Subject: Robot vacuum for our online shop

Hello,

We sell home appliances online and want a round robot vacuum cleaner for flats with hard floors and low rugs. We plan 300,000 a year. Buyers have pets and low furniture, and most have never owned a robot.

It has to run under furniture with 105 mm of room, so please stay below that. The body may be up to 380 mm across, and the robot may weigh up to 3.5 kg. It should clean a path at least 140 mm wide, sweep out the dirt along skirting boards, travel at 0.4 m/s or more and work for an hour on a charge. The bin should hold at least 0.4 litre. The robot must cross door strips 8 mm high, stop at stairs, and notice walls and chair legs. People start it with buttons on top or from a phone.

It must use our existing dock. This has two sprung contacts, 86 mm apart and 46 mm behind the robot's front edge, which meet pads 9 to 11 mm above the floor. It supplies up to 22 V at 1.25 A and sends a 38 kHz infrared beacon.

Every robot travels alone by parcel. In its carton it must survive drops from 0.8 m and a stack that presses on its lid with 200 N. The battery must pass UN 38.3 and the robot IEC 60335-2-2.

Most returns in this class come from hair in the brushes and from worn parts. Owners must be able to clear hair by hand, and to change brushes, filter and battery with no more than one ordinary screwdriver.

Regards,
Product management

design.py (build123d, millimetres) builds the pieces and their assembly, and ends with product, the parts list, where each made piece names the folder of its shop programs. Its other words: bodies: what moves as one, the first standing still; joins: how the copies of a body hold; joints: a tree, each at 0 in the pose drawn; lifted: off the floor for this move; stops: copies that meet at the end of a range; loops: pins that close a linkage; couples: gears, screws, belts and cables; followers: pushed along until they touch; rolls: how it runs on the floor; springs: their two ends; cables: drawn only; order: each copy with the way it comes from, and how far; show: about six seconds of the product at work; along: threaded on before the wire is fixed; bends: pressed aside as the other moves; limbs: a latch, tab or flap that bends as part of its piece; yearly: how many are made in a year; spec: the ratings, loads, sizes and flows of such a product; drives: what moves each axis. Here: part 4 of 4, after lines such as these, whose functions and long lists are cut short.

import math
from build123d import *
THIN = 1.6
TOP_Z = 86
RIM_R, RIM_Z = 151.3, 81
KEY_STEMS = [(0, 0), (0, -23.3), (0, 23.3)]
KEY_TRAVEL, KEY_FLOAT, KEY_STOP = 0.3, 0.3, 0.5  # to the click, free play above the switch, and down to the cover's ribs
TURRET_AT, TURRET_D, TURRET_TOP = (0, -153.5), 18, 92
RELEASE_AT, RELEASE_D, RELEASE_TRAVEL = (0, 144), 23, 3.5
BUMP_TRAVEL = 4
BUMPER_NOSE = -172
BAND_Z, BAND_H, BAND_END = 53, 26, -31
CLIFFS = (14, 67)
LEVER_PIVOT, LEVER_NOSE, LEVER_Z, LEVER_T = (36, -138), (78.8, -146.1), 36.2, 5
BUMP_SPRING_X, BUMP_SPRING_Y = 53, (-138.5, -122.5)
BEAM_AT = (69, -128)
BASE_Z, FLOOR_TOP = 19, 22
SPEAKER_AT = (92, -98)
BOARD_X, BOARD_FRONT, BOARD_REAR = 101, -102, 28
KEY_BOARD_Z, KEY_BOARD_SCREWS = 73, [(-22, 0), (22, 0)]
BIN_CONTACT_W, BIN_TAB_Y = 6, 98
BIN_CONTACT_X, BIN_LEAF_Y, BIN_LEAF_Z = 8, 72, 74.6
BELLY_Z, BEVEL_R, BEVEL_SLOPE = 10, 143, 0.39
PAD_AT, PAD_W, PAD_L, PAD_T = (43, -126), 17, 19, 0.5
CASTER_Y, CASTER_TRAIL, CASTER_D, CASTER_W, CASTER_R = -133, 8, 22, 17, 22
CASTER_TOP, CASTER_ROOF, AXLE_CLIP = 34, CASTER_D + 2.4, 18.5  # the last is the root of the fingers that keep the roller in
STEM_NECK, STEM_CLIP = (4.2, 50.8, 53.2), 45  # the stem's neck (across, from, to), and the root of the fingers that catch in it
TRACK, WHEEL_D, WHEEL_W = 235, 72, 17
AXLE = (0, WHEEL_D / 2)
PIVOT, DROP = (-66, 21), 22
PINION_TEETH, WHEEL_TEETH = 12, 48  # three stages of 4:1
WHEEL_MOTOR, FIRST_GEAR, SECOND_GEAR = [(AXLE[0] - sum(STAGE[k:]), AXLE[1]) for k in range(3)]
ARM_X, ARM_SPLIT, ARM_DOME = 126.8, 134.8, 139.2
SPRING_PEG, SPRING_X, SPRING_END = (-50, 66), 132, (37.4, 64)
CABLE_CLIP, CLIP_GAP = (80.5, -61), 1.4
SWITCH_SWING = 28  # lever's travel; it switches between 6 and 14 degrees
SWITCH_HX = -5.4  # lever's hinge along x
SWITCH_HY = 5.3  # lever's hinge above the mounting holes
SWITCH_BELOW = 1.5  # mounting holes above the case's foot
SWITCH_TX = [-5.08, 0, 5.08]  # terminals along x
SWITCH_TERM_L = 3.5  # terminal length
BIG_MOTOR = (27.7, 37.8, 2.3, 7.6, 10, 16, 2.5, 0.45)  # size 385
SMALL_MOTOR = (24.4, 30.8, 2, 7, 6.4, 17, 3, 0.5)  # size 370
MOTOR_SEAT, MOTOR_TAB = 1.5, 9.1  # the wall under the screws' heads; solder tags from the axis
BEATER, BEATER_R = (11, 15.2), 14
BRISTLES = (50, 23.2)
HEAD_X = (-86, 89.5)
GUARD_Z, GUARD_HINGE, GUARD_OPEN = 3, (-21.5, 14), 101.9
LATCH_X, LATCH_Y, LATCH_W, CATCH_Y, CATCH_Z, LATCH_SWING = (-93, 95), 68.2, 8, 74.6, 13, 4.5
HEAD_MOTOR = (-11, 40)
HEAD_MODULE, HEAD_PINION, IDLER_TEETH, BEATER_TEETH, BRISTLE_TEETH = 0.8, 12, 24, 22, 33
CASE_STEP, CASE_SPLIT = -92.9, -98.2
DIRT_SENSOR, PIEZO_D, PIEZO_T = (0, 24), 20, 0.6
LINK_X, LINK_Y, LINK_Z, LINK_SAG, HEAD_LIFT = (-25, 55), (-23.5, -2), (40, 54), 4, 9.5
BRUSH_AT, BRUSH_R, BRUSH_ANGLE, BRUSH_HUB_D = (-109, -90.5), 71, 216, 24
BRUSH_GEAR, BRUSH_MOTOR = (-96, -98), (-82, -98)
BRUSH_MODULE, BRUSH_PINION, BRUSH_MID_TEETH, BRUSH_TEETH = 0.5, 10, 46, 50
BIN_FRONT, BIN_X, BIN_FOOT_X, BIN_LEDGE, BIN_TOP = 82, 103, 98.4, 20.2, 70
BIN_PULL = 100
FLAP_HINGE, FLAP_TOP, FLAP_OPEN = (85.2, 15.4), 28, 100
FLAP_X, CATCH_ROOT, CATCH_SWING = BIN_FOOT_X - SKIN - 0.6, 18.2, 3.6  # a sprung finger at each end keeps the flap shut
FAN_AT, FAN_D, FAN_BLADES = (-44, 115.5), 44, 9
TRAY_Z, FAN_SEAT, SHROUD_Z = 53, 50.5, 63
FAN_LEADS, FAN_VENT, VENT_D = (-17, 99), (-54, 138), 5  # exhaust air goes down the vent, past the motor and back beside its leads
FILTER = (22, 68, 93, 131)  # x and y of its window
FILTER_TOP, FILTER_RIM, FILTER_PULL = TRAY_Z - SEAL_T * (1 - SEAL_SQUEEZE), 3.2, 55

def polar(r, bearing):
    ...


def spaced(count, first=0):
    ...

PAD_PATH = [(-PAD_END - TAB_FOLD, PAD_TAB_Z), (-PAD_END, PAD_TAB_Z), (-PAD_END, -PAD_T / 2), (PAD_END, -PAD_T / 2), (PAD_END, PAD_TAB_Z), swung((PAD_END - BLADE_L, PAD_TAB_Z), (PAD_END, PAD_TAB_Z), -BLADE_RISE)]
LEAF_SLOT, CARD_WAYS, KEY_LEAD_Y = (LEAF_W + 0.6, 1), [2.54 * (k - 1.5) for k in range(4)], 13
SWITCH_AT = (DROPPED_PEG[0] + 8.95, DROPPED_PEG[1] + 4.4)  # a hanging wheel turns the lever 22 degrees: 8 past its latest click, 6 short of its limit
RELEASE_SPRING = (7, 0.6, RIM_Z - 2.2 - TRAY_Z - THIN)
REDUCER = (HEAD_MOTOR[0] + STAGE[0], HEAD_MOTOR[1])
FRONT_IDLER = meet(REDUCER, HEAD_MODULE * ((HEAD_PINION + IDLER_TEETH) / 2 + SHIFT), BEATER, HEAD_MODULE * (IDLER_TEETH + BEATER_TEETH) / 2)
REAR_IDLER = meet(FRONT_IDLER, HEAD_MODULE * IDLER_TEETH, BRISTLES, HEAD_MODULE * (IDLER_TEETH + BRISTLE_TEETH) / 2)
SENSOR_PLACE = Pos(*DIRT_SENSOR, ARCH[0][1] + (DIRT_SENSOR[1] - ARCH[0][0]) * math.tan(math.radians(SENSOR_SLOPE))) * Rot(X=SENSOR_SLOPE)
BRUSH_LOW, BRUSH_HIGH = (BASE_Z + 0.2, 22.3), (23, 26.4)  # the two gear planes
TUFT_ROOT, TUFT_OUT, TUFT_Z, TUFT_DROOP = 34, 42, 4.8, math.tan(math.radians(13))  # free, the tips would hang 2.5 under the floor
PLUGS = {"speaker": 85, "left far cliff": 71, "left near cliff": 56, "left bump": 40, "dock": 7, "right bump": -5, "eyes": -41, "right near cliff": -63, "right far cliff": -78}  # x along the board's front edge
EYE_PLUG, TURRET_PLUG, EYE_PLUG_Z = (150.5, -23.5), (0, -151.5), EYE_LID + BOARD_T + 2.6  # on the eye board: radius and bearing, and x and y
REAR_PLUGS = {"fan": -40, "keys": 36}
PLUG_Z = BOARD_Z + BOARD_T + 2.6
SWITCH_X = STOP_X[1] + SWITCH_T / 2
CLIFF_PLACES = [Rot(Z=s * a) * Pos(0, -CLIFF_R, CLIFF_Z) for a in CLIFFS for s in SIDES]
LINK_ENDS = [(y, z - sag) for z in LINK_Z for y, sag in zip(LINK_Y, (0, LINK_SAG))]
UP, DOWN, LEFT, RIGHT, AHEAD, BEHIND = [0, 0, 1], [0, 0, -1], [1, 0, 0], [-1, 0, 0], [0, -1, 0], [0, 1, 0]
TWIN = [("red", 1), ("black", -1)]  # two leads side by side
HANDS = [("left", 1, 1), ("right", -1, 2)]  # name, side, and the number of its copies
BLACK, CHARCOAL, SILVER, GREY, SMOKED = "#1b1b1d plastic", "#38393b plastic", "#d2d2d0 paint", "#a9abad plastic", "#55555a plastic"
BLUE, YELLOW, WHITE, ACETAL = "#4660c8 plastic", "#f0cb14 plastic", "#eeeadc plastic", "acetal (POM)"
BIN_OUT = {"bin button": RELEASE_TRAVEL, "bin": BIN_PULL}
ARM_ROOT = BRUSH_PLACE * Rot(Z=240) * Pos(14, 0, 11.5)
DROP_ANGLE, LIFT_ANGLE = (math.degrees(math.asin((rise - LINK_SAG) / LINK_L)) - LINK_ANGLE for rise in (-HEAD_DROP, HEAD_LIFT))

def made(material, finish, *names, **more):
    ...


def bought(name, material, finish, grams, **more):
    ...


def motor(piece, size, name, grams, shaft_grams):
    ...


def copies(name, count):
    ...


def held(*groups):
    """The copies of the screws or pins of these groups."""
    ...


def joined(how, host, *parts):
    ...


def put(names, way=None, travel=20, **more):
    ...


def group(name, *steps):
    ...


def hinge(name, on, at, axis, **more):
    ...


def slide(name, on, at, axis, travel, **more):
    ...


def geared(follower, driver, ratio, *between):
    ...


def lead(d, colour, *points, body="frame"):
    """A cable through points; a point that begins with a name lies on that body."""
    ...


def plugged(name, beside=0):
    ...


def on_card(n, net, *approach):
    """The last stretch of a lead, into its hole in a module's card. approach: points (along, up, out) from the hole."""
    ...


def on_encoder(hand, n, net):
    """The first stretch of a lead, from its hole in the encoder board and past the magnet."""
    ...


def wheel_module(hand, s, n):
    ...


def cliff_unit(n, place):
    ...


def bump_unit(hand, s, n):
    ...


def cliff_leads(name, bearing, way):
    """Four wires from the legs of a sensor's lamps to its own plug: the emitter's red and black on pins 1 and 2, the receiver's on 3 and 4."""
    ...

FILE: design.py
def side_leads(hand, s, n):
    tip = SWITCH_AT[0] + SWITCH_BELOW + SWITCH_TERM_L - 0.4
    return [
        *cliff_leads(f"{hand} near cliff", s * CLIFFS[0], [(*polar(159, s * 10.5), 40), (*polar(152, s * 10), 40.5), (*polar(139, s * 9.5), 42), (s * 32, -125, 56), (s * 57, -118, 66)]),
        *cliff_leads(f"{hand} far cliff", s * CLIFFS[1], [(*polar(160, s * 61), 39), (*polar(153, s * 58), 46), (*polar(147, s * 56), 58), (s * 104, -104, 64), (s * 88, -120, 66)]),
        lead(1.6, "white", (s * (BEAM_AT[0] + 4), BEAM_AT[1] + 2.5, 39), (s * (BEAM_AT[0] + 3), BEAM_AT[1] + 8, 42), (s * 62, -116, 52), *([(46, -114, 66)] if s > 0 else [(-30, -120, 51), (-8, -119, 62)]), *plugged(f"{hand} bump")),
        *[lead(CLIP_GAP, colour, *on_encoder(hand, n, net), (f"{hand} arm", s * (78 + dz), -44 - dz, 41), (s * 76, -52 - dz, 27 + dz), (s * 75.5, -60, 29 + dz), (s * 78.5, -65.5 + dz, 40),
               (s * CABLE_CLIP[0], CABLE_CLIP[1], 48 - dz), *on_card(n, net, (-1.8 * s, -0.6 - dz / 2, 3.8))) for colour, net, dz in (("red", "A", -CLIP_GAP), ("black", "B", 0), ("white", "SIGNAL", CLIP_GAP))],
        *[lead(1, colour, *start, (s * (SWITCH_X - 0.5 + d), -33, 71.8), (s * 133, -37 - d, 71.8), (s * 116, -37 - d, 71.5), (s * 110.5, -37 - d, 64), (s * 110, -37.5 - d, 54), (s * 104, -38 - d, 50.5), (s * 88, -43 - d, 51 + d), *on_card(n, net, (1.5 * s, 0.6 - d, 3)))
          for colour, net, d, start in (("red", "SWITCH", -0.5, [(s * SWITCH_X, tip, SWITCH_AT[1] + SWITCH_TX[2]), (s * (SWITCH_X - 0.5), tip - 2.6, 70.5)]), ("black", "GND", 0.5, [(s * SWITCH_X, tip, SWITCH_AT[1]), (s * SWITCH_X, tip + 3, 65), (s * (SWITCH_X + 0.5), tip - 1, 71)]))],
        lead(1.3, "red" if s > 0 else "black", (s * BIN_CONTACT_X, BIN_LEAF_Y - 4, BIN_LEAF_Z + 0.6), (s * BIN_CONTACT_X - 4, 58, 74), (REAR_PLUGS["fan"] + 6, 42, 73 + s), (REAR_PLUGS["fan"] - s, BOARD_REAR + 5, PLUG_Z + 0.4 * s), (REAR_PLUGS["fan"] - s, BOARD_REAR, PLUG_Z)),
        lead(1.1, "red" if s > 0 else "black", (FAN_AT[0] + s * MOTOR_TAB, FAN_AT[1], 17), (FAN_AT[0] + 12, FAN_AT[1] - 7, 16), (FAN_LEADS[0] - 4, FAN_LEADS[1] + 2.4 + s * 0.6, 24), (FAN_LEADS[0], FAN_LEADS[1] + s * 0.6, 48),
             (FAN_LEADS[0], FAN_LEADS[1] + s * 0.6, 57), (s * BIN_CONTACT_X - 4, BIN_TAB_Y + 2, 64), (s * BIN_CONTACT_X, BIN_TAB_Y + 2, BIN_TOP - PAD_T - 0.3), body="bin"),
    ]


product = {
    "name": "Round robot vacuum cleaner",
    "yearly": 300000,
    "pieces": {
        **made("ABS", BLACK, "Chassis", "Cliff housing", "Eye carrier", "Left bump base", "Right bump base", "Head carrier", "Left wheel arm", "Right wheel arm", "Hub", "Bristle core", "Fan tray", "Fan shroud"),
        **made("ABS", CHARCOAL, "Top cover", "Bottom cover", "Bumper", "Bumper strip", "Bin cover", "Bin button"),
        **made("ABS", SILVER, "Face plate", "Centre disc", "Ring key"),
        **made("ABS", BLUE, "Left wheel housing", "Right wheel housing"),
        **made(ACETAL, BLUE, "Brush case", "Brush lid"),
        **made("ABS", GREY, "Head housing", "Guard"),
        **made("PA6", GREY, "Gear case", "Gear lid"),
        **made("ABS", YELLOW, "Brush hub", "Filter frame"),
        **made("PC", "#c9cbc6 plastic", "Clean button"),
        **made("PC", "#0c0908 plastic", "Window"),
        **made("PC", CHARCOAL, "Turret cap"),
        **made("PC", "clear", "Turret lens", "Cliff window"),
        **made("PC", SMOKED, "Bin tub"),
        **made("ABS", SMOKED, "Bin flap"),
        **made("PET", BLACK, "Badge"),
        **made("PET", "clear", "Film"),
        **made(ACETAL, WHITE, "First gear", "Output gear", "Reducer gear", "Beater gear", "Bristle gear", "Brush mid gear"),
        **made("PA6", WHITE, "Second gear", "Idler", "Brush gear"),
        **made(ACETAL, BLACK, "Bump lever", "Caster fork", "Lift link", "Left arm lid", "Right arm lid", "Impeller"),
        **made("PA6", CHARCOAL, "Caster roller", "Drive key"),
        **made(ACETAL, YELLOW, "Beater cap", "Bristle cap", "Guard latch"),
        **made("TPE", "#4a3a38 rubber", "Beater"),
        **made("TPE", WHITE, "Brush arm"),
        **made("rubber NR", "#48494b rubber", "Tyre"),
        **made("rubber EPDM", "black rubber", "Head seal", "Bin wiper"),
        **made("foam", "black rubber", "Filter seal"),
        **made("brass C360", "brass", "Pinion", "Brush pinion"),
        **made("cold-heading steel C10C", "zinc steel", "Axle", "Caster stem"),
        **made("stainless steel 304", "stainless steel", "Roller shaft"),
        **made("stainless steel 304", "stainless steel", "Guard wire", set=True),
        **made("spring steel", "steel", "Wheel spring", "Bump spring", "Release spring"),
        **made("brass C260", "nickel", "Charging pad", "Bin plate", set=True),
        **made("phosphor bronze", "nickel", "Contact leaf", "Bin leaf", flexible=True),
        **made("galvanised steel DX51D", "zinc steel", "Bay strip"),
        **made("FR4", "green", "Main board", "Key board", "Module card", "Encoder board", "Eye board", "Brush board"),
        **motor("Wheel motor", BIG_MOTOR, "brushed DC motor 385 with rear shaft, 12 V, 9500 rpm, 8 mN m", 75, 1.7),
        **motor("Roller motor", BIG_MOTOR, "brushed DC motor 385, 12 V, 9500 rpm, 8 mN m", 75, 1.4),
        **motor("Brush motor", SMALL_MOTOR, "brushed DC motor 370 with knurled shaft end, 12 V, 8000 rpm, 3 mN m", 51, 0.9),
        **motor("Fan motor", SMALL_MOTOR, "brushed DC motor 370 with knurled shaft end, 12 V, 14000 rpm, 4 mN m", 51, 0.9),
        "Battery": bought("lithium-ion battery pack 4S 14.4 V 1800 mAh, 10 A peak, with protection board and thermistor", "ABS", "#8cc63c plastic", 290),
        "Speaker": bought("mylar-cone voice speaker, 28 round, 8 ohm, 0.5 W", "steel", "zinc steel", 5.5),
        "Dock receiver": bought("infrared receiver module 38 kHz, top view", "epoxy", BLACK, 0.4),
        "Homing receiver": bought("infrared receiver module 38 kHz, side view, surface mount, 5.3 x 2.9 x 3.65", "epoxy", BLACK, 0.1),
        **dict.fromkeys(("Cliff emitter", "Proximity emitter"), bought("infrared LED 3 mm, 940 nm, 100 mA, pulsed to 0.01 W", "epoxy", "clear", 0.1)),
        **dict.fromkeys(("Cliff receiver", "Proximity sensor"), bought("phototransistor 3 mm, 940 nm", "epoxy", BLACK, 0.1)),
        "Light barrier": bought("slotted photo interrupter, 4 mm gap", "PC", BLACK, 0.6),
        "Dirt sensor": bought("piezo disc 20 mm", "brass", "brass", 1),
        "Encoder magnet": bought("multipole ferrite encoder disc 14 x 2, 4 poles", "ferrite", BLACK, 1.3),
        "Module socket": bought("card edge socket, 8 ways, 3 A a contact, for a 1.6 card, with funnel entry", "PBT", BLACK, 1),
        "Radio": bought("Wi-Fi and Bluetooth module 2.4 GHz, 20 x 18 x 3.2, 3.3 V, 0.35 A peak, with printed aerial", "steel", "zinc steel", 2),
        "Key switch": bought("low tact switch 6 x 6 x 3.1, surface mount, 1.6 N, 50 mA, sprung", "PA6", BLACK, 0.2),
        "Key plunger": bought("low tact switch 6 x 6 x 3.1, surface mount, 1.6 N, 50 mA, sprung", "PA6", BLACK, 0.02),
        "Drop switch": bought("long-stroke lever detector switch, 13 x 6, 0.1 A, sprung", "pbt", BLACK, 0.45),
        "Drop terminals": bought("long-stroke lever detector switch, 13 x 6, 0.1 A, sprung", "brass", "silver-plated", 0.066),
        "Drop lever": bought("long-stroke lever detector switch, 13 x 6, 0.1 A, sprung", "stainless steel 301", "stainless steel", 0.1),
        "Output bush": bought("flanged sintered bronze bush 10 x 13 x 4, flange 16 x 1", "sintered bronze", "bronze", 1.9),
        "Bristle strip": bought("nylon strip brush, twin row, 153 long, 14 trim", "PA6", BLACK, 4),
        "Brush tuft": bought("nylon bristle bundle, 37 long", "PA6", "white plastic", 0.2),
        "Filter medium": bought("pleated nonwoven air filter medium 43 x 35", "felt", "white", 1.5),
        "Screw 22 short": {"bought": "TAPPING 2.2x6.5"},
        "Screw 22 long": {"bought": "TAPPING 2.2x9.5"},
        "Screw 22 extra long": {"bought": "TAPPING 2.2x13"},
        "Washer": {"bought": "ISO7089 M2.5"},
        "Screw 29 middle": {"bought": "TAPPING 2.9x9.5"},
        "Screw 29 long": {"bought": "TAPPING 2.9x13"},
        "Motor screw": {"bought": "ISO7045 M2.5x4"},  # fitted with a locking patch
        "Small motor screw": {"bought": "ISO7045 M3x4"},  # fitted with a locking patch
        "Gear pin": {"bought": "ISO2338 2x14"},
        "Short pin": {"bought": "ISO2338 2x10"},
        "Hinge pin": bought("grooved pin ISO 8741 2 x 10, half-length grooves", "steel", "zinc steel", 0.24),
        "Link pin": bought("grooved pin ISO 8741 3 x 12, half-length grooves", "steel", "zinc steel", 0.65),
        "Caster axle": bought("grooved pin ISO 8742 3 x 24, centre grooves", "steel", "zinc steel", 1.3),
        "Pivot pin": bought("grooved pin ISO 8743 3 x 32, half-length centre grooves", "steel", "zinc steel", 1.75),
    },
    "bodies": {
        "frame": ["Chassis-1"],
        "bumper": ["Bumper-1", "Window-1", "Bumper strip-1", "Turret lens-1", "Turret cap-1", "Dock receiver-1", *held("strip")],
        "clean key": ["Clean button-1", "Key plunger-1"],
        "spot key": ["Ring key-1", "Key plunger-2"],
        "dock key": ["Ring key-2", "Key plunger-3"],
        **{f"{hand} {name}": parts for hand, s, n in HANDS for name, parts in {
            "arm": [f"{hand.title()} wheel arm-1", f"{hand.title()} arm lid-1", f"Wheel motor-{n}", f"Encoder board-{n}", f"Output bush-{n}", f"Pivot pin-{n}", *held(f"{hand} lid", f"{hand} motor", f"{hand} pins")],
            "wheel": [f"Hub-{n}", f"Tyre-{n}", f"Axle-{n}", f"Output gear-{n}"],
            "second gear": [f"Second gear-{n}"],
            "first gear": [f"First gear-{n}"],
            "rotor": [f"Wheel motor shaft-{n}", f"Pinion-{n}", f"Encoder magnet-{n}"],
            "drop switch": [f"Drop lever-{n}"],
            "bump lever": [f"Bump lever-{n}"],
        }.items()},
        "caster": ["Caster fork-1", "Caster stem-1"],
        "caster roller": ["Caster roller-1", "Caster axle-1"],
        "head lift": ["Lift link-1", *held("left links")[:2], *held("right links")[:2]],
        "upper link": ["Lift link-2", *held("left links")[2:], *held("right links")[2:]],
        "head": ["Head housing-1", "Head seal-1", "Gear case-1", "Gear lid-1", "Roller motor-1", "Dirt sensor-1", "Beater cap-1", "Bristle cap-1", *held("gear case", "gear lid", "head motor", "head pins")],
        "head rotor": ["Roller motor shaft-1", "Pinion-3"],
        "reducer": ["Reducer gear-1"],
        "front idler": ["Idler-1"],
        "rear idler": ["Idler-2"],
        "beater": ["Beater gear-1", "Drive key-1", "Roller shaft-1", "Beater-1"],
        "bristle roller": ["Bristle gear-1", "Drive key-2", "Roller shaft-2", "Bristle core-1", *copies("Bristle strip", 4)],
        "guard": ["Guard-1", *copies("Guard wire", 4), *copies("Guard latch", 2), *held("guard pins", "latches")],
        "brush rotor": ["Brush motor shaft-1", "Brush pinion-1"],
        "brush mid gear": ["Brush mid gear-1"],
        "side brush": ["Brush gear-1", "Brush hub-1", *copies("Brush arm", 3), *copies("Brush tuft", 3), *held("brush")],
        "bin": ["Bin tub-1", "Bin cover-1", "Fan tray-1", "Fan shroud-1", "Fan motor-1", "Release spring-1", *copies("Bin plate", 2), *held("bin", "tray", "fan motor")],
        "filter": ["Filter frame-1", "Filter medium-1", "Filter seal-1"],
        "bin button": ["Bin button-1"],
        "bin flap": ["Bin flap-1", "Bin wiper-1", *held("flap pins")],
        "fan": ["Fan motor shaft-1", "Impeller-1"],
    },
    "joins": [
        ["Face plate-1", "Top cover-1", "snap"], ["Badge-1", "Centre disc-1", "glue"], ["Film-1", "Chassis-1", "glue"], ["Window-1", "Bumper-1", "weld"],
        ["Turret lens-1", "Bumper-1", "weld"], ["Turret cap-1", "Turret lens-1", "weld"], ["Dock receiver-1", "Turret lens-1", "glue"],
        *joined("snap", "Chassis-1", *copies("Cliff housing", 8)), *joined("stake", "Chassis-1", *copies("Charging pad", 2)), ["Speaker-1", "Chassis-1", "glue"], ["Caster stem-1", "Caster fork-1", "press"],
        *[[f"Cliff housing-{k + 4}", f"Cliff housing-{k}", "weld"] for k in range(1, 5)],
        *joined("solder", "Eye board-1", *copies("Proximity emitter", 6), *copies("Proximity sensor", 6), *copies("Homing receiver", 2)), ["Brush board-1", "Brush motor-1", "solder"],
        *joined("solder", "Main board-1", *copies("Contact leaf", 6), *copies("Module socket", 3), "Radio-1"), *joined("solder", "Key board-1", *copies("Key switch", 3)),
        *[join for hand, s, n in HANDS for join in [
            [f"Light barrier-{n}", f"{hand.title()} bump base-1", "glue"], [f"Drop switch-{n}", f"{hand.title()} wheel housing-1", "glue"],
            [f"Module card-{n}", f"{hand.title()} wheel housing-1", "snap"],
            *joined("press", f"{hand.title()} wheel arm-1", f"Pivot pin-{n}", f"Output bush-{n}", *held(f"{hand} pins")), *joined("press", f"{hand.title()} arm lid-1", *held(f"{hand} pins")),
            [f"Pinion-{n}", f"Wheel motor shaft-{n}", "press"], [f"Encoder magnet-{n}", f"Wheel motor shaft-{n}", "glue"], [f"Encoder board-{n}", f"Wheel motor-{n}", "solder"],
            *joined("press", f"Axle-{n}", f"Hub-{n}", f"Output gear-{n}"), [f"Tyre-{n}", f"Hub-{n}", "snap"],
            [f"Drive key-{n}", f"Roller shaft-{n}", "press"],
        ]],
        ["Caster axle-1", "Caster roller-1", "press"], ["Module card-3", "Head carrier-1", "snap"], *joined("glue", "Head housing-1", "Dirt sensor-1", "Head seal-1"), ["Bin wiper-1", "Bin flap-1", "glue"],
        *[[pin, f"Lift link-{k // 2 + 1}", "press"] for side in ("left links", "right links") for k, pin in enumerate(held(side))],
        *joined("press", "Gear case-1", *held("head pins")), *joined("press", "Gear lid-1", *held("head pins")), ["Pinion-3", "Roller motor shaft-1", "press"],
        ["Beater-1", "Roller shaft-1", "overmould"], ["Bristle core-1", "Roller shaft-2", "overmould"],
        *joined("glue", "Bristle core-1", *copies("Bristle strip", 4)),
        *joined("stake", "Guard-1", *copies("Guard wire", 4)), *joined("press", "Guard-1", *held("guard pins")),
        *joined("press", *held("brush pin"), "Brush case-1", "Brush lid-1"), ["Brush pinion-1", "Brush motor shaft-1", "press"],  # the shaft's knurl is drawn plain
        *joined("press", "Brush hub-1", *copies("Brush arm", 3)), *[[f"Brush arm-{k}", f"Brush tuft-{k}", "overmould"] for k in (1, 2, 3)],
        *joined("stake", "Bin cover-1", *copies("Bin plate", 2)), *joined("press", "Bin flap-1", *held("flap pins")),
        ["Fan shroud-1", "Fan tray-1", "weld"], *joined("glue", "Filter frame-1", "Filter medium-1", "Filter seal-1"),
        ["Impeller-1", "Fan motor shaft-1", "press"],  # the shaft's knurl is drawn plain
    ],

    "joints": [
        slide("bumper", "frame", (0, BUMPER_NOSE, BAND_Z), BEHIND, BUMP_TRAVEL),  # a knock on one side yaws it by up to 1.3 degrees and works that side's lever only
        *[slide(name, "frame", (*at, TOP_Z), DOWN, KEY_TRAVEL, range=[-KEY_FLOAT, KEY_TRAVEL]) for name, at in zip(("clean key", "spot key", "dock key"), KEY_STEMS)],  # a key only rests on its plunger, which doesn't rise with it
        *[joint for hand, s, n in HANDS for joint in [
            hinge(f"{hand} arm", "frame", (s * TRACK / 2, *PIVOT), RIGHT, range=[0, DROP], lifted=True),
            *[hinge(f"{hand} {name}", f"{hand} arm", (s * x, *at), LEFT) for name, x, at in (("wheel", TRACK / 2, AXLE), ("second gear", ARM_SPLIT, SECOND_GEAR), ("first gear", ARM_SPLIT, FIRST_GEAR), ("rotor", ARM_X, WHEEL_MOTOR))],
            hinge(f"{hand} drop switch", "frame", (s * SWITCH_X, SWITCH_AT[0] - SWITCH_HY, SWITCH_AT[1] - SWITCH_HX), LEFT, range=[0, SWITCH_SWING]),
            hinge(f"{hand} bump lever", "frame", (s * LEVER_PIVOT[0], LEVER_PIVOT[1], LEVER_Z + LEVER_T / 2), [0, 0, s], range=[0, 6.5]),
        ]],
        hinge("caster", "frame", (0, CASTER_Y, CASTER_TOP), UP),  # for cleaning, a hand pulls the caster out of its socket, and the roller out of the fork
        hinge("caster roller", "caster", (0, CASTER_Y + CASTER_TRAIL, CASTER_D / 2), LEFT),
        hinge("head lift", "frame", (sum(LINK_X) / 2, *LINK_ENDS[0]), LEFT, range=[DROP_ANGLE, LIFT_ANGLE], holds_by="load", lifted=True),  # the floor carries its skids; off it, the head sinks onto its rests
        hinge("upper link", "frame", (sum(LINK_X) / 2, *LINK_ENDS[2]), LEFT),
        hinge("head", "head lift", (sum(LINK_X) / 2, *LINK_ENDS[1]), LEFT),
        *[hinge(name, "head", (CASE_STEP, *at), LEFT) for name, at in (("head rotor", HEAD_MOTOR), ("reducer", REDUCER), ("front idler", FRONT_IDLER), ("rear idler", REAR_IDLER), ("beater", BEATER), ("bristle roller", BRISTLES))],
        hinge("guard", "head", (0, *GUARD_HINGE), RIGHT, range=[0, GUARD_OPEN], lifted=True, after={"right latch": LATCH_SWING, "left latch": LATCH_SWING}, holds_by=["Guard latch-2", "Head housing-1"]),
        *[hinge(name, "frame", (*at, BRUSH_HIGH[0]), UP) for name, at in (("brush rotor", BRUSH_MOTOR), ("brush mid gear", BRUSH_GEAR), ("side brush", BRUSH_AT))],
        slide("bin", "frame", (0, BIN_FRONT, BIN_LEDGE), BEHIND, BIN_PULL, comes_out=True, after={"bin button": RELEASE_TRAVEL}, holds_by=["Bin button-1", "Top cover-1"]),
        slide("bin button", "bin", (*RELEASE_AT, RIM_Z), DOWN, RELEASE_TRAVEL),
        hinge("bin flap", "bin", (0, *FLAP_HINGE), LEFT, range=[0, FLAP_OPEN], after={**BIN_OUT, "left catch": CATCH_SWING, "right catch": CATCH_SWING}, holds_by=["Bin flap-1", "Bin tub-1"]),
        slide("filter", "bin", ((FILTER[0] + FILTER[1]) / 2, FILTER[2], FILTER_TOP), AHEAD, FILTER_PULL, comes_out=True, after=BIN_OUT, holds_by=["Filter seal-1", "Fan tray-1"]),
        hinge("fan", "bin", (*FAN_AT, FAN_SEAT), UP),
    ],
    "loops": [{"between": ["upper link", "head"], "at": [sum(LINK_X) / 2, *LINK_ENDS[3]], "axis": LEFT}],
    "limbs": [
        *[{"name": name, "of": f"Guard latch-{k + 1}", "box": [[-5, 70, 0], [5, 80, 26]], "at": [LATCH_X[k], 71, 26.5], "axis": RIGHT, "range": [0, LATCH_SWING]} for k, name in enumerate(("right latch", "left latch"))],
        *[{"name": f"{hand} catch", "of": "Bin flap-1", "box": [[s * FLAP_X - 1.9, 82, CATCH_ROOT], [s * FLAP_X + 1.9, 87, FLAP_TOP + 1]], "at": [s * (FLAP_X - 0.7), 83.7, CATCH_ROOT], "axis": [0, -s, 0], "range": [0, CATCH_SWING]} for hand, s, n in HANDS],
        *[{"name": f"{hand} stem clip", "of": "Chassis-1", "box": [[min(0, 5 * s), CASTER_Y - 3, STEM_CLIP + 0.2], [max(0, 5 * s), CASTER_Y + 3, STEM_NECK[2] + 1]], "at": [s * 3.2, CASTER_Y, STEM_CLIP + 0.2], "axis": [0, s, 0], "range": [0, 3.4]} for hand, s, n in HANDS],
        *[{"name": f"{hand} axle clip", "of": "Caster fork-1", "box": [[s * 9.9 - 1.5, CASTER_TRAIL - 3.5, 6], [s * 9.9 + 1.5, CASTER_TRAIL - 0.8, AXLE_CLIP - 0.2]], "at": [s * 9.9, CASTER_Y + CASTER_TRAIL - 2.2, AXLE_CLIP - 0.2], "axis": RIGHT, "range": [0, 3]} for hand, s, n in HANDS],
        {"name": "soft arm", "of": "Brush arm-3", "box": [[14, -3, 0], [TUFT_OUT + 1, 3, 14]], "at": list(ARM_ROOT.position), "axis": list(ARM_ROOT.y_axis.direction), "range": [0, 25], "with": ["Brush tuft-3"], "lifted": True},
    ],
    "stops": [
        {"joint": "bumper", "at": 0, "between": ["Bumper-1", "Top cover-1"]}, {"joint": "bumper", "at": BUMP_TRAVEL, "between": ["Bumper-1", "Chassis-1"]},
        *[stop for name, key, k in (("clean key", "Clean button-1", 1), ("spot key", "Ring key-1", 2), ("dock key", "Ring key-2", 3)) for stop in (
            {"joint": name, "at": -KEY_FLOAT, "between": [key, "Centre disc-1"]}, {"joint": name, "at": KEY_TRAVEL, "between": [f"Key plunger-{k}", f"Key switch-{k}"]})],
        *[{"joint": f"{hand} arm", "at": at, "between": [f"{hand.title()} {part}-1", f"{hand.title()} wheel housing-1"]} for hand, s, n in HANDS for at, part in ((0, "arm lid"), (DROP, "wheel arm"))],
        {"joint": "head lift", "at": DROP_ANGLE, "between": ["Head housing-1", "Head carrier-1"]}, {"joint": "head lift", "at": LIFT_ANGLE, "between": ["Gear case-1", "Chassis-1"]},
        {"joint": "guard", "at": 0, "between": ["Guard-1", "Head housing-1"]}, {"joint": "guard", "at": GUARD_OPEN, "between": ["Guard-1", "Bottom cover-1"]},
        {"joint": "bin", "at": 0, "between": ["Bin tub-1", "Head carrier-1"]},
        {"joint": "bin button", "at": 0, "between": ["Bin button-1", "Bin cover-1"]}, {"joint": "bin button", "at": RELEASE_TRAVEL, "between": ["Bin button-1", "Fan tray-1"]},
        {"joint": "filter", "at": 0, "between": ["Filter frame-1", "Fan tray-1"]},
        *[{"joint": "bin flap", "at": at, "between": ["Bin flap-1", "Bin tub-1"]} for at in (0, FLAP_OPEN)],
    ],
    "couples": [
        *[couple for hand, s, n in HANDS for couple in [
            geared(f"{hand} second gear", f"{hand} wheel", WHEEL_TEETH / PINION_TEETH, f"Second gear-{n}", f"Output gear-{n}"),
            geared(f"{hand} first gear", f"{hand} second gear", WHEEL_TEETH / PINION_TEETH, f"First gear-{n}", f"Second gear-{n}"),
            geared(f"{hand} rotor", f"{hand} first gear", WHEEL_TEETH / PINION_TEETH, f"Pinion-{n}", f"First gear-{n}"),
        ]],
        geared("rear idler", "bristle roller", BRISTLE_TEETH / IDLER_TEETH, "Idler-2", "Bristle gear-1"),
        geared("front idler", "rear idler", 1, "Idler-1", "Idler-2"),
        geared("beater", "front idler", IDLER_TEETH / BEATER_TEETH, "Beater gear-1", "Idler-1"),
        geared("reducer", "front idler", IDLER_TEETH / HEAD_PINION, "Reducer gear-1", "Idler-1"),
        geared("head rotor", "reducer", WHEEL_TEETH / PINION_TEETH, "Pinion-3", "Reducer gear-1"),
        geared("brush mid gear", "side brush", BRUSH_TEETH / BRUSH_PINION, "Brush mid gear-1", "Brush gear-1"),
        geared("brush rotor", "brush mid gear", BRUSH_MID_TEETH / BRUSH_PINION, "Brush pinion-1", "Brush mid gear-1"),
    ],
    "followers": [
        *[{"joint": f"{hand} bump lever", "between": [f"Bump lever-{n}", "Bumper-1"], "toward": -1} for hand, s, n in HANDS],
        *[{"joint": f"{hand} drop switch", "between": [f"Drop lever-{n}", f"{hand.title()} wheel arm-1"], "toward": -1} for hand, s, n in HANDS],
        {"joint": "soft arm", "between": ["Brush tuft-3", "Tyre-2"], "toward": -1},  # a hanging wheel presses the brush aside
    ],
    "bends": [["Head seal-1", "Bin tub-1"], ["Bin wiper-1", "Guard-1"]],
    "springs": [
        *[spring for hand, s, n in HANDS for spring in (
            {"copy": f"Wheel spring-{n}", "from": ["frame", [s * SPRING_X, *SPRING_END]], "to": [f"{hand} arm", [s * SPRING_X, SPRING_PEG[0] + 2.2, SPRING_PEG[1]]]},
            {"copy": f"Bump spring-{n}", "from": ["frame", [s * BUMP_SPRING_X, BUMP_SPRING_Y[1], LEVER_Z + LEVER_T / 2]], "to": [f"{hand} bump lever", [s * BUMP_SPRING_X, BUMP_SPRING_Y[0], LEVER_Z + LEVER_T / 2]]})],
        {"copy": "Release spring-1", "from": ["bin", [*RELEASE_AT, TRAY_Z + THIN]], "to": ["bin button", [*RELEASE_AT, TRAY_Z + THIN + RELEASE_SPRING[2]]]},
    ],
    # Rated: the motor's torque x ratio (wheels 64, bristle roller 11, side brush 23) x 0.9 a mesh. Peak: at the currents listed below. The drivers chop the battery down to the motors' 12 V.
    "drives": [
        *[{"joint": f"{hand} wheel", "by": [f"Wheel motor-{n}", f"Wheel motor shaft-{n}"], "rated": 0.37, "peak": 1.0, "speed": 800} for hand, s, n in HANDS],
        {"joint": "bristle roller", "by": ["Roller motor-1", "Roller motor shaft-1"], "rated": 0.057, "peak": 0.16, "speed": 5000},
        {"joint": "side brush", "by": ["Brush motor-1", "Brush motor shaft-1"], "rated": 0.055, "peak": 0.13, "speed": 2000},
        {"joint": "fan", "by": ["Fan motor-1", "Fan motor shaft-1"], "rated": 0.004, "peak": 0.008, "speed": 78000},
    ],
    "rolls": {"along": AHEAD, "wheels": [["left wheel", "Tyre-1"], ["right wheel", "Tyre-2"], ["caster roller", "Caster roller-1"]]},
    # Rails: battery 14.4 V, 8 A, through four contact leaves and a 10 A fuse. Dock 22 V, 1.25 A, from the pads to a charger that needs no controller: 1 A up to 16.8 V, with the pack's thermistor.
    # Logic 3.3 V, 0.7 A, stepped down from dock or battery, so that a flat robot wakes on its dock. Sensors 3.3 V, 0.25 A, switched; asleep the robot takes 0.13 mA.
    # The radio takes up to 0.35 A from the logic supply, and is off while the robot sleeps away from its dock. No copper lies under its aerial.
    # Each motor has an H-bridge with a current limit, and its shunt goes to the controller; the limits add up to 7.5 A.
    # Wheel motors 2 A each, with their Hall encoders and drop switches through the module cards. Roller motor 2 A, with the dirt sensor's screened lead through the head's card.
    # Brush motor 0.5 A, through two contact leaves and its board. Fan motor 1 A, through the rear plug, the bin leaves and the bin plates; red is plus, on pin 2, and turns it clockwise seen from above.
    # Each cliff and bump sensor, the pads, the speaker and the eye board: a plug on the front edge. Proximity pairs and homing receivers sit on the eye board, and the turret plugs into it.
    # Keys: a rear plug; the clean key and the drop switches stop the drives. The leads of keys and turret are long enough to be plugged in with cover and bumper held up.
    # The wheel motors' leads hang in a loop between the housing's clip and a bead of hot melt on the encoder board; the bead isn't drawn
    "cables": [
        *[cable for hand in HANDS for cable in side_leads(*hand)],
        lead(2.6, "black", *[(*polar(EYE_PLUG[0] - inward, EYE_PLUG[1]), EYE_PLUG_Z + rise) for inward, rise in ((4.5, 0), (10, 0.5))], (-45, -117, 59), (PLUGS["eyes"], -112, 69), *plugged("eyes")),
        lead(1.4, "red", ("bumper", *TURRET_AT, 75), (0, -152, 68), (8, -147, 63), (34, -141, 62), (48, -145, 60), (42, -151, 58), (20, -156, 58), (6, -161, 57), (1, -161, EYE_PLUG_Z), (TURRET_PLUG[0], TURRET_PLUG[1] - 4.5, EYE_PLUG_Z)),
        *[lead(1.4, colour, (s * PAD_AT[0], PAD_AT[1] + PAD_PATH[-1][0], BELLY_Z + PAD_PATH[-1][1]), (s * 44, -133, 27.5), (s * 52, -135, 28), (s * 54, -122, 29), (s * 48, -111, 31), (s * 46, -107, 37),
               (s * 30, -102, 46), (PLUGS["dock"] + s * 4, -108, 56), (PLUGS["dock"] + s, -112, 67), *plugged("dock", s)) for colour, s in TWIN],
        *[lead(1, colour, (SPEAKER_AT[0] + dx, SPEAKER_AT[1] - 8, FLOOR_TOP + 3.2), (89 + dx, -107, 40), (86 + dx, -112, 62), *plugged("speaker", dx)) for colour, dx in TWIN],
        *[lead(1.6, colour, (dx, KEY_LEAD_Y, KEY_BOARD_Z), (2 + dx, KEY_LEAD_Y + 6, 71.5), (6 + dx, 30, 71.5), (12 + dx, 50, 73), (30, 61 - dx, 73), (56, 60 - dx, 73), (68 - dx, 50, 73), (57, 42 + dx, 73), (42, 40 + dx, 72.5), (REAR_PLUGS["keys"] - dx, BOARD_REAR + 5, PLUG_Z), (REAR_PLUGS["keys"] - dx, BOARD_REAR, PLUG_Z)) for colour, dx in TWIN],
        *[lead(1.3, colour, (HEAD_X[0] + BIG_MOTOR[1] + 5, HEAD_MOTOR[0] + dy * MOTOR_TAB, HEAD_MOTOR[1]), (-37, 3 + dy, 41), (-28, 9 + dy, 42), (56, 9 + dy, 42), (74, 7 + dy, 43), *on_card(3, net, (0.5, -1.5, 7)), body="head") for (colour, dy), net in zip(TWIN, "AB")],
        *[lead(0.9, colour, tuple((SENSOR_PLACE * Pos(x, 0, PIEZO_T)).position), (x + 3, DIRT_SENSOR[1] - 2 + d, 45), (20, 20 + d, 44), (56, 15 + d, 44), (71, 9 + d, 47 + d), *on_card(3, net, (1, 0, 7)), body="head")
          for colour, net, x, d in (("white", "SIGNAL", -1, -0.5), ("grey", "GND", 5, 0.5))],  # core and screen are drawn side by side
    ],
    # Beater, bristle core and brush arms are moulded over their shafts and tufts, not pushed on
    "order": [
        put("Chassis-1"),
        *[step for k, place in enumerate(CLIFF_PLACES) for step in cliff_unit(k + 1, place)],
        put(copies("Charging pad", 2), DOWN), put("Speaker-1", UP, 60), put("Bay strip-1", DOWN, 60), put(held("bay strip"), DOWN, 60),
        *[step for hand in HANDS for step in bump_unit(*hand)], put(held("bump"), UP, 45),
        group("eyes", put("Eye board-1"), put([*copies("Proximity emitter", 6), *copies("Proximity sensor", 6), *copies("Homing receiver", 2)], DOWN, 8), put("Eye carrier-1", DOWN, 10)), put("@eyes", UP, 40), put(held("eyes"), UP, 40),
        put(copies("Bin leaf", 2), UP), put(held("leaves"), UP), put("Film-1", UP),
        group("board", put("Main board-1"), put(copies("Module socket", 3), DOWN, 10), put(copies("Contact leaf", 6), DOWN, 10), put("Radio-1", UP, 10)), put("@board", UP, 25), put(held("board"), UP),
        group("roller drive", put(["Roller motor-1", "Roller motor shaft-1"]), put("Pinion-3", RIGHT, 8), put("Gear case-1", RIGHT, 12), put(held("head motor"), RIGHT)),
        group("beater", put("Roller shaft-1"), put("Beater-1", LEFT, 175), put("Drive key-1", RIGHT, 8), put("Beater cap-1", LEFT, 12)),
        group("bristles", put("Roller shaft-2"), put("Bristle core-1", LEFT, 175), *[put(f"Bristle strip-{k + 1}", way, 10) for k, way in enumerate((BEHIND, UP, AHEAD, DOWN))], put("Drive key-2", RIGHT, 8), put("Bristle cap-1", LEFT, 12)),
        group("guard", put("Guard-1"), put(copies("Guard wire", 4), DOWN, 12), put(copies("Guard latch", 2), UP, 12), put(held("latches"), UP, 28)),
        group("carrier", put("Head carrier-1"), put("Module card-3", RIGHT, 22)),
        group("head", put("Head housing-1"), put("Dirt sensor-1", DOWN, 45), put("Head seal-1", BEHIND, 10), put("@roller drive", path=[[-16, 0, 0], [0, -15, 20]]), put(held("gear case"), RIGHT), put(held("head pins"), RIGHT),
              put("Reducer gear-1", RIGHT), put(["Beater gear-1", "Bristle gear-1"], RIGHT, 25), put("Idler-1", RIGHT), put("Idler-2", RIGHT), put("Gear lid-1", RIGHT), put(held("gear lid"), RIGHT),
              put("@beater", path=[[5, 0, 0], [0, 0, -35]]), put("@bristles", path=[[5, 0, 0], [0, 0, -50]]),
              put("@guard", DOWN, 35), put(held("guard pins")[0], LEFT, 28), put(held("guard pins")[1], RIGHT, 30),
              put(copies("Lift link", 2), AHEAD, 35), put(held("left links")[1::2], LEFT, 55), put(held("right links")[1::2], path=[[-12.5, 0, 0], [0, 0, 30]]),
              put("@carrier", path=[[0, 0, -11], [0, -115, 0]]), put(held("left links")[::2], LEFT, 60), put(held("right links")[::2], path=[[-12.5, 0, 0], [0, 0, 30]])),
        put("@head", DOWN, 70), put(held("carrier"), DOWN),
        *[step for hand in HANDS for step in wheel_module(*hand)], put(held("housings"), DOWN), put(held("deep"), DOWN, 55),
        group("brush drive", put(["Brush motor-1", "Brush motor shaft-1"]), put("Brush board-1", UP, 6), put("Brush pinion-1", DOWN, 8), put("Brush case-1", DOWN, 10), put(held("brush motor"), DOWN), put(held("brush pin"), DOWN),
              put("Brush mid gear-1", DOWN), put("Brush gear-1", DOWN), put("Brush lid-1", DOWN), put(held("brush lid"), DOWN)),
        put("@brush drive", DOWN, 65), put(held("brush module"), DOWN),
        put("Battery-1", DOWN, 65), put("Bottom cover-1", DOWN, 25), put(held("belly"), DOWN),
        group("roller", put("Caster roller-1"), put("Caster axle-1", LEFT, 24)),
        group("caster", put("Caster fork-1"), put("Caster stem-1", DOWN, 45), put("@roller", DOWN, 25)), put("@caster", DOWN, 60),
        group("filter", put("Filter frame-1"), put("Filter medium-1", UP, 10), put("Filter seal-1", UP, 8)),
        group("fan", put("Fan tray-1"), put(["Fan motor-1", "Fan motor shaft-1"], DOWN, 12), put(held("fan motor"), UP), put("Impeller-1", UP), put("Fan shroud-1", UP, 10), put("Release spring-1", UP)),
        group("bin", put("Bin cover-1"), put(copies("Bin plate", 2), UP, 12), put("Bin button-1", DOWN, 30), put("@fan", DOWN, 70), put(held("tray"), DOWN, 45), put("Bin tub-1", DOWN, 60), put(held("bin"), DOWN, 55),
              put("Bin flap-1", AHEAD, 12), put("Bin wiper-1", AHEAD, 8), put(held("flap pins")[0], LEFT, 18), put(held("flap pins")[1], RIGHT, 18), put("@filter", AHEAD, FILTER_PULL)),
        put("@bin", BEHIND, BIN_PULL),
        group("keys", put("Key board-1"), *[put([f"Key switch-{k}", f"Key plunger-{k}"], UP, 8) for k in (1, 2, 3)]),
        group("top", put("Centre disc-1"), put(["Clean button-1", *copies("Ring key", 2)], DOWN, 12), put("Top cover-1", DOWN), put(held("disc"), DOWN), put("@keys", DOWN), put(held("keys"), DOWN)),
        put("@top", UP, 70), put(held("roof"), UP), put("Face plate-1", UP), put("Badge-1", UP, 5),
        group("bumper", put("Bumper-1"), put("Window-1", AHEAD, 150), put("Turret lens-1", UP, 10), put("Turret cap-1", UP, 6), put("Dock receiver-1", DOWN, 70)),
        put("@bumper", UP, 80), put("Bumper strip-1", DOWN), put(held("strip"), DOWN),
        *[group(f"arm {k}", put(f"Brush tuft-{k}"), put(f"Brush arm-{k}", list(Vector(-1, 0).rotate(Axis.Z, a)), 10)) for k, a in zip((1, 2, 3), spaced(3, BRUSH_ANGLE))],
        group("brush", put("Brush hub-1"), *[put(f"@arm {k}", UP, 12) for k in (1, 2, 3)]), put("@brush", DOWN, 14), put(held("brush"), DOWN),
    ],
    "show": [
        {"move": {"clean key": KEY_TRAVEL}, "seconds": 0.3},
        {"move": {"clean key": 0}, "light": True, "seconds": 0.3},
        {"move": {"roll": 400, "side brush": 1440, "bristle roller": -2160, "fan": -7200}, "seconds": 2.4, "steady": True},
        {"move": {"bumper": BUMP_TRAVEL, "head lift": LIFT_ANGLE / 2, "side brush": 1620, "bristle roller": -2430, "fan": -8100}, "seconds": 0.3, "steady": True},
        {"move": {"roll": 150, "bumper": 0, "head lift": 0, "caster": 180, "side brush": 2520, "bristle roller": -3780, "fan": -12600}, "seconds": 1.5, "steady": True},
        {"move": {"bin button": RELEASE_TRAVEL}, "seconds": 0.3},
        {"move": {"bin": 80}, "seconds": 1},
    ],
    "spec": {"size": [340, 336, 92], "grams": 3070, "volts": 14.4, "watts": 22, "run_hours": 1, "flows": [{"of": "air", "in": [2, 27, 6], "out": [-58.4, 151.6, 58], "bore": 2}]},
}
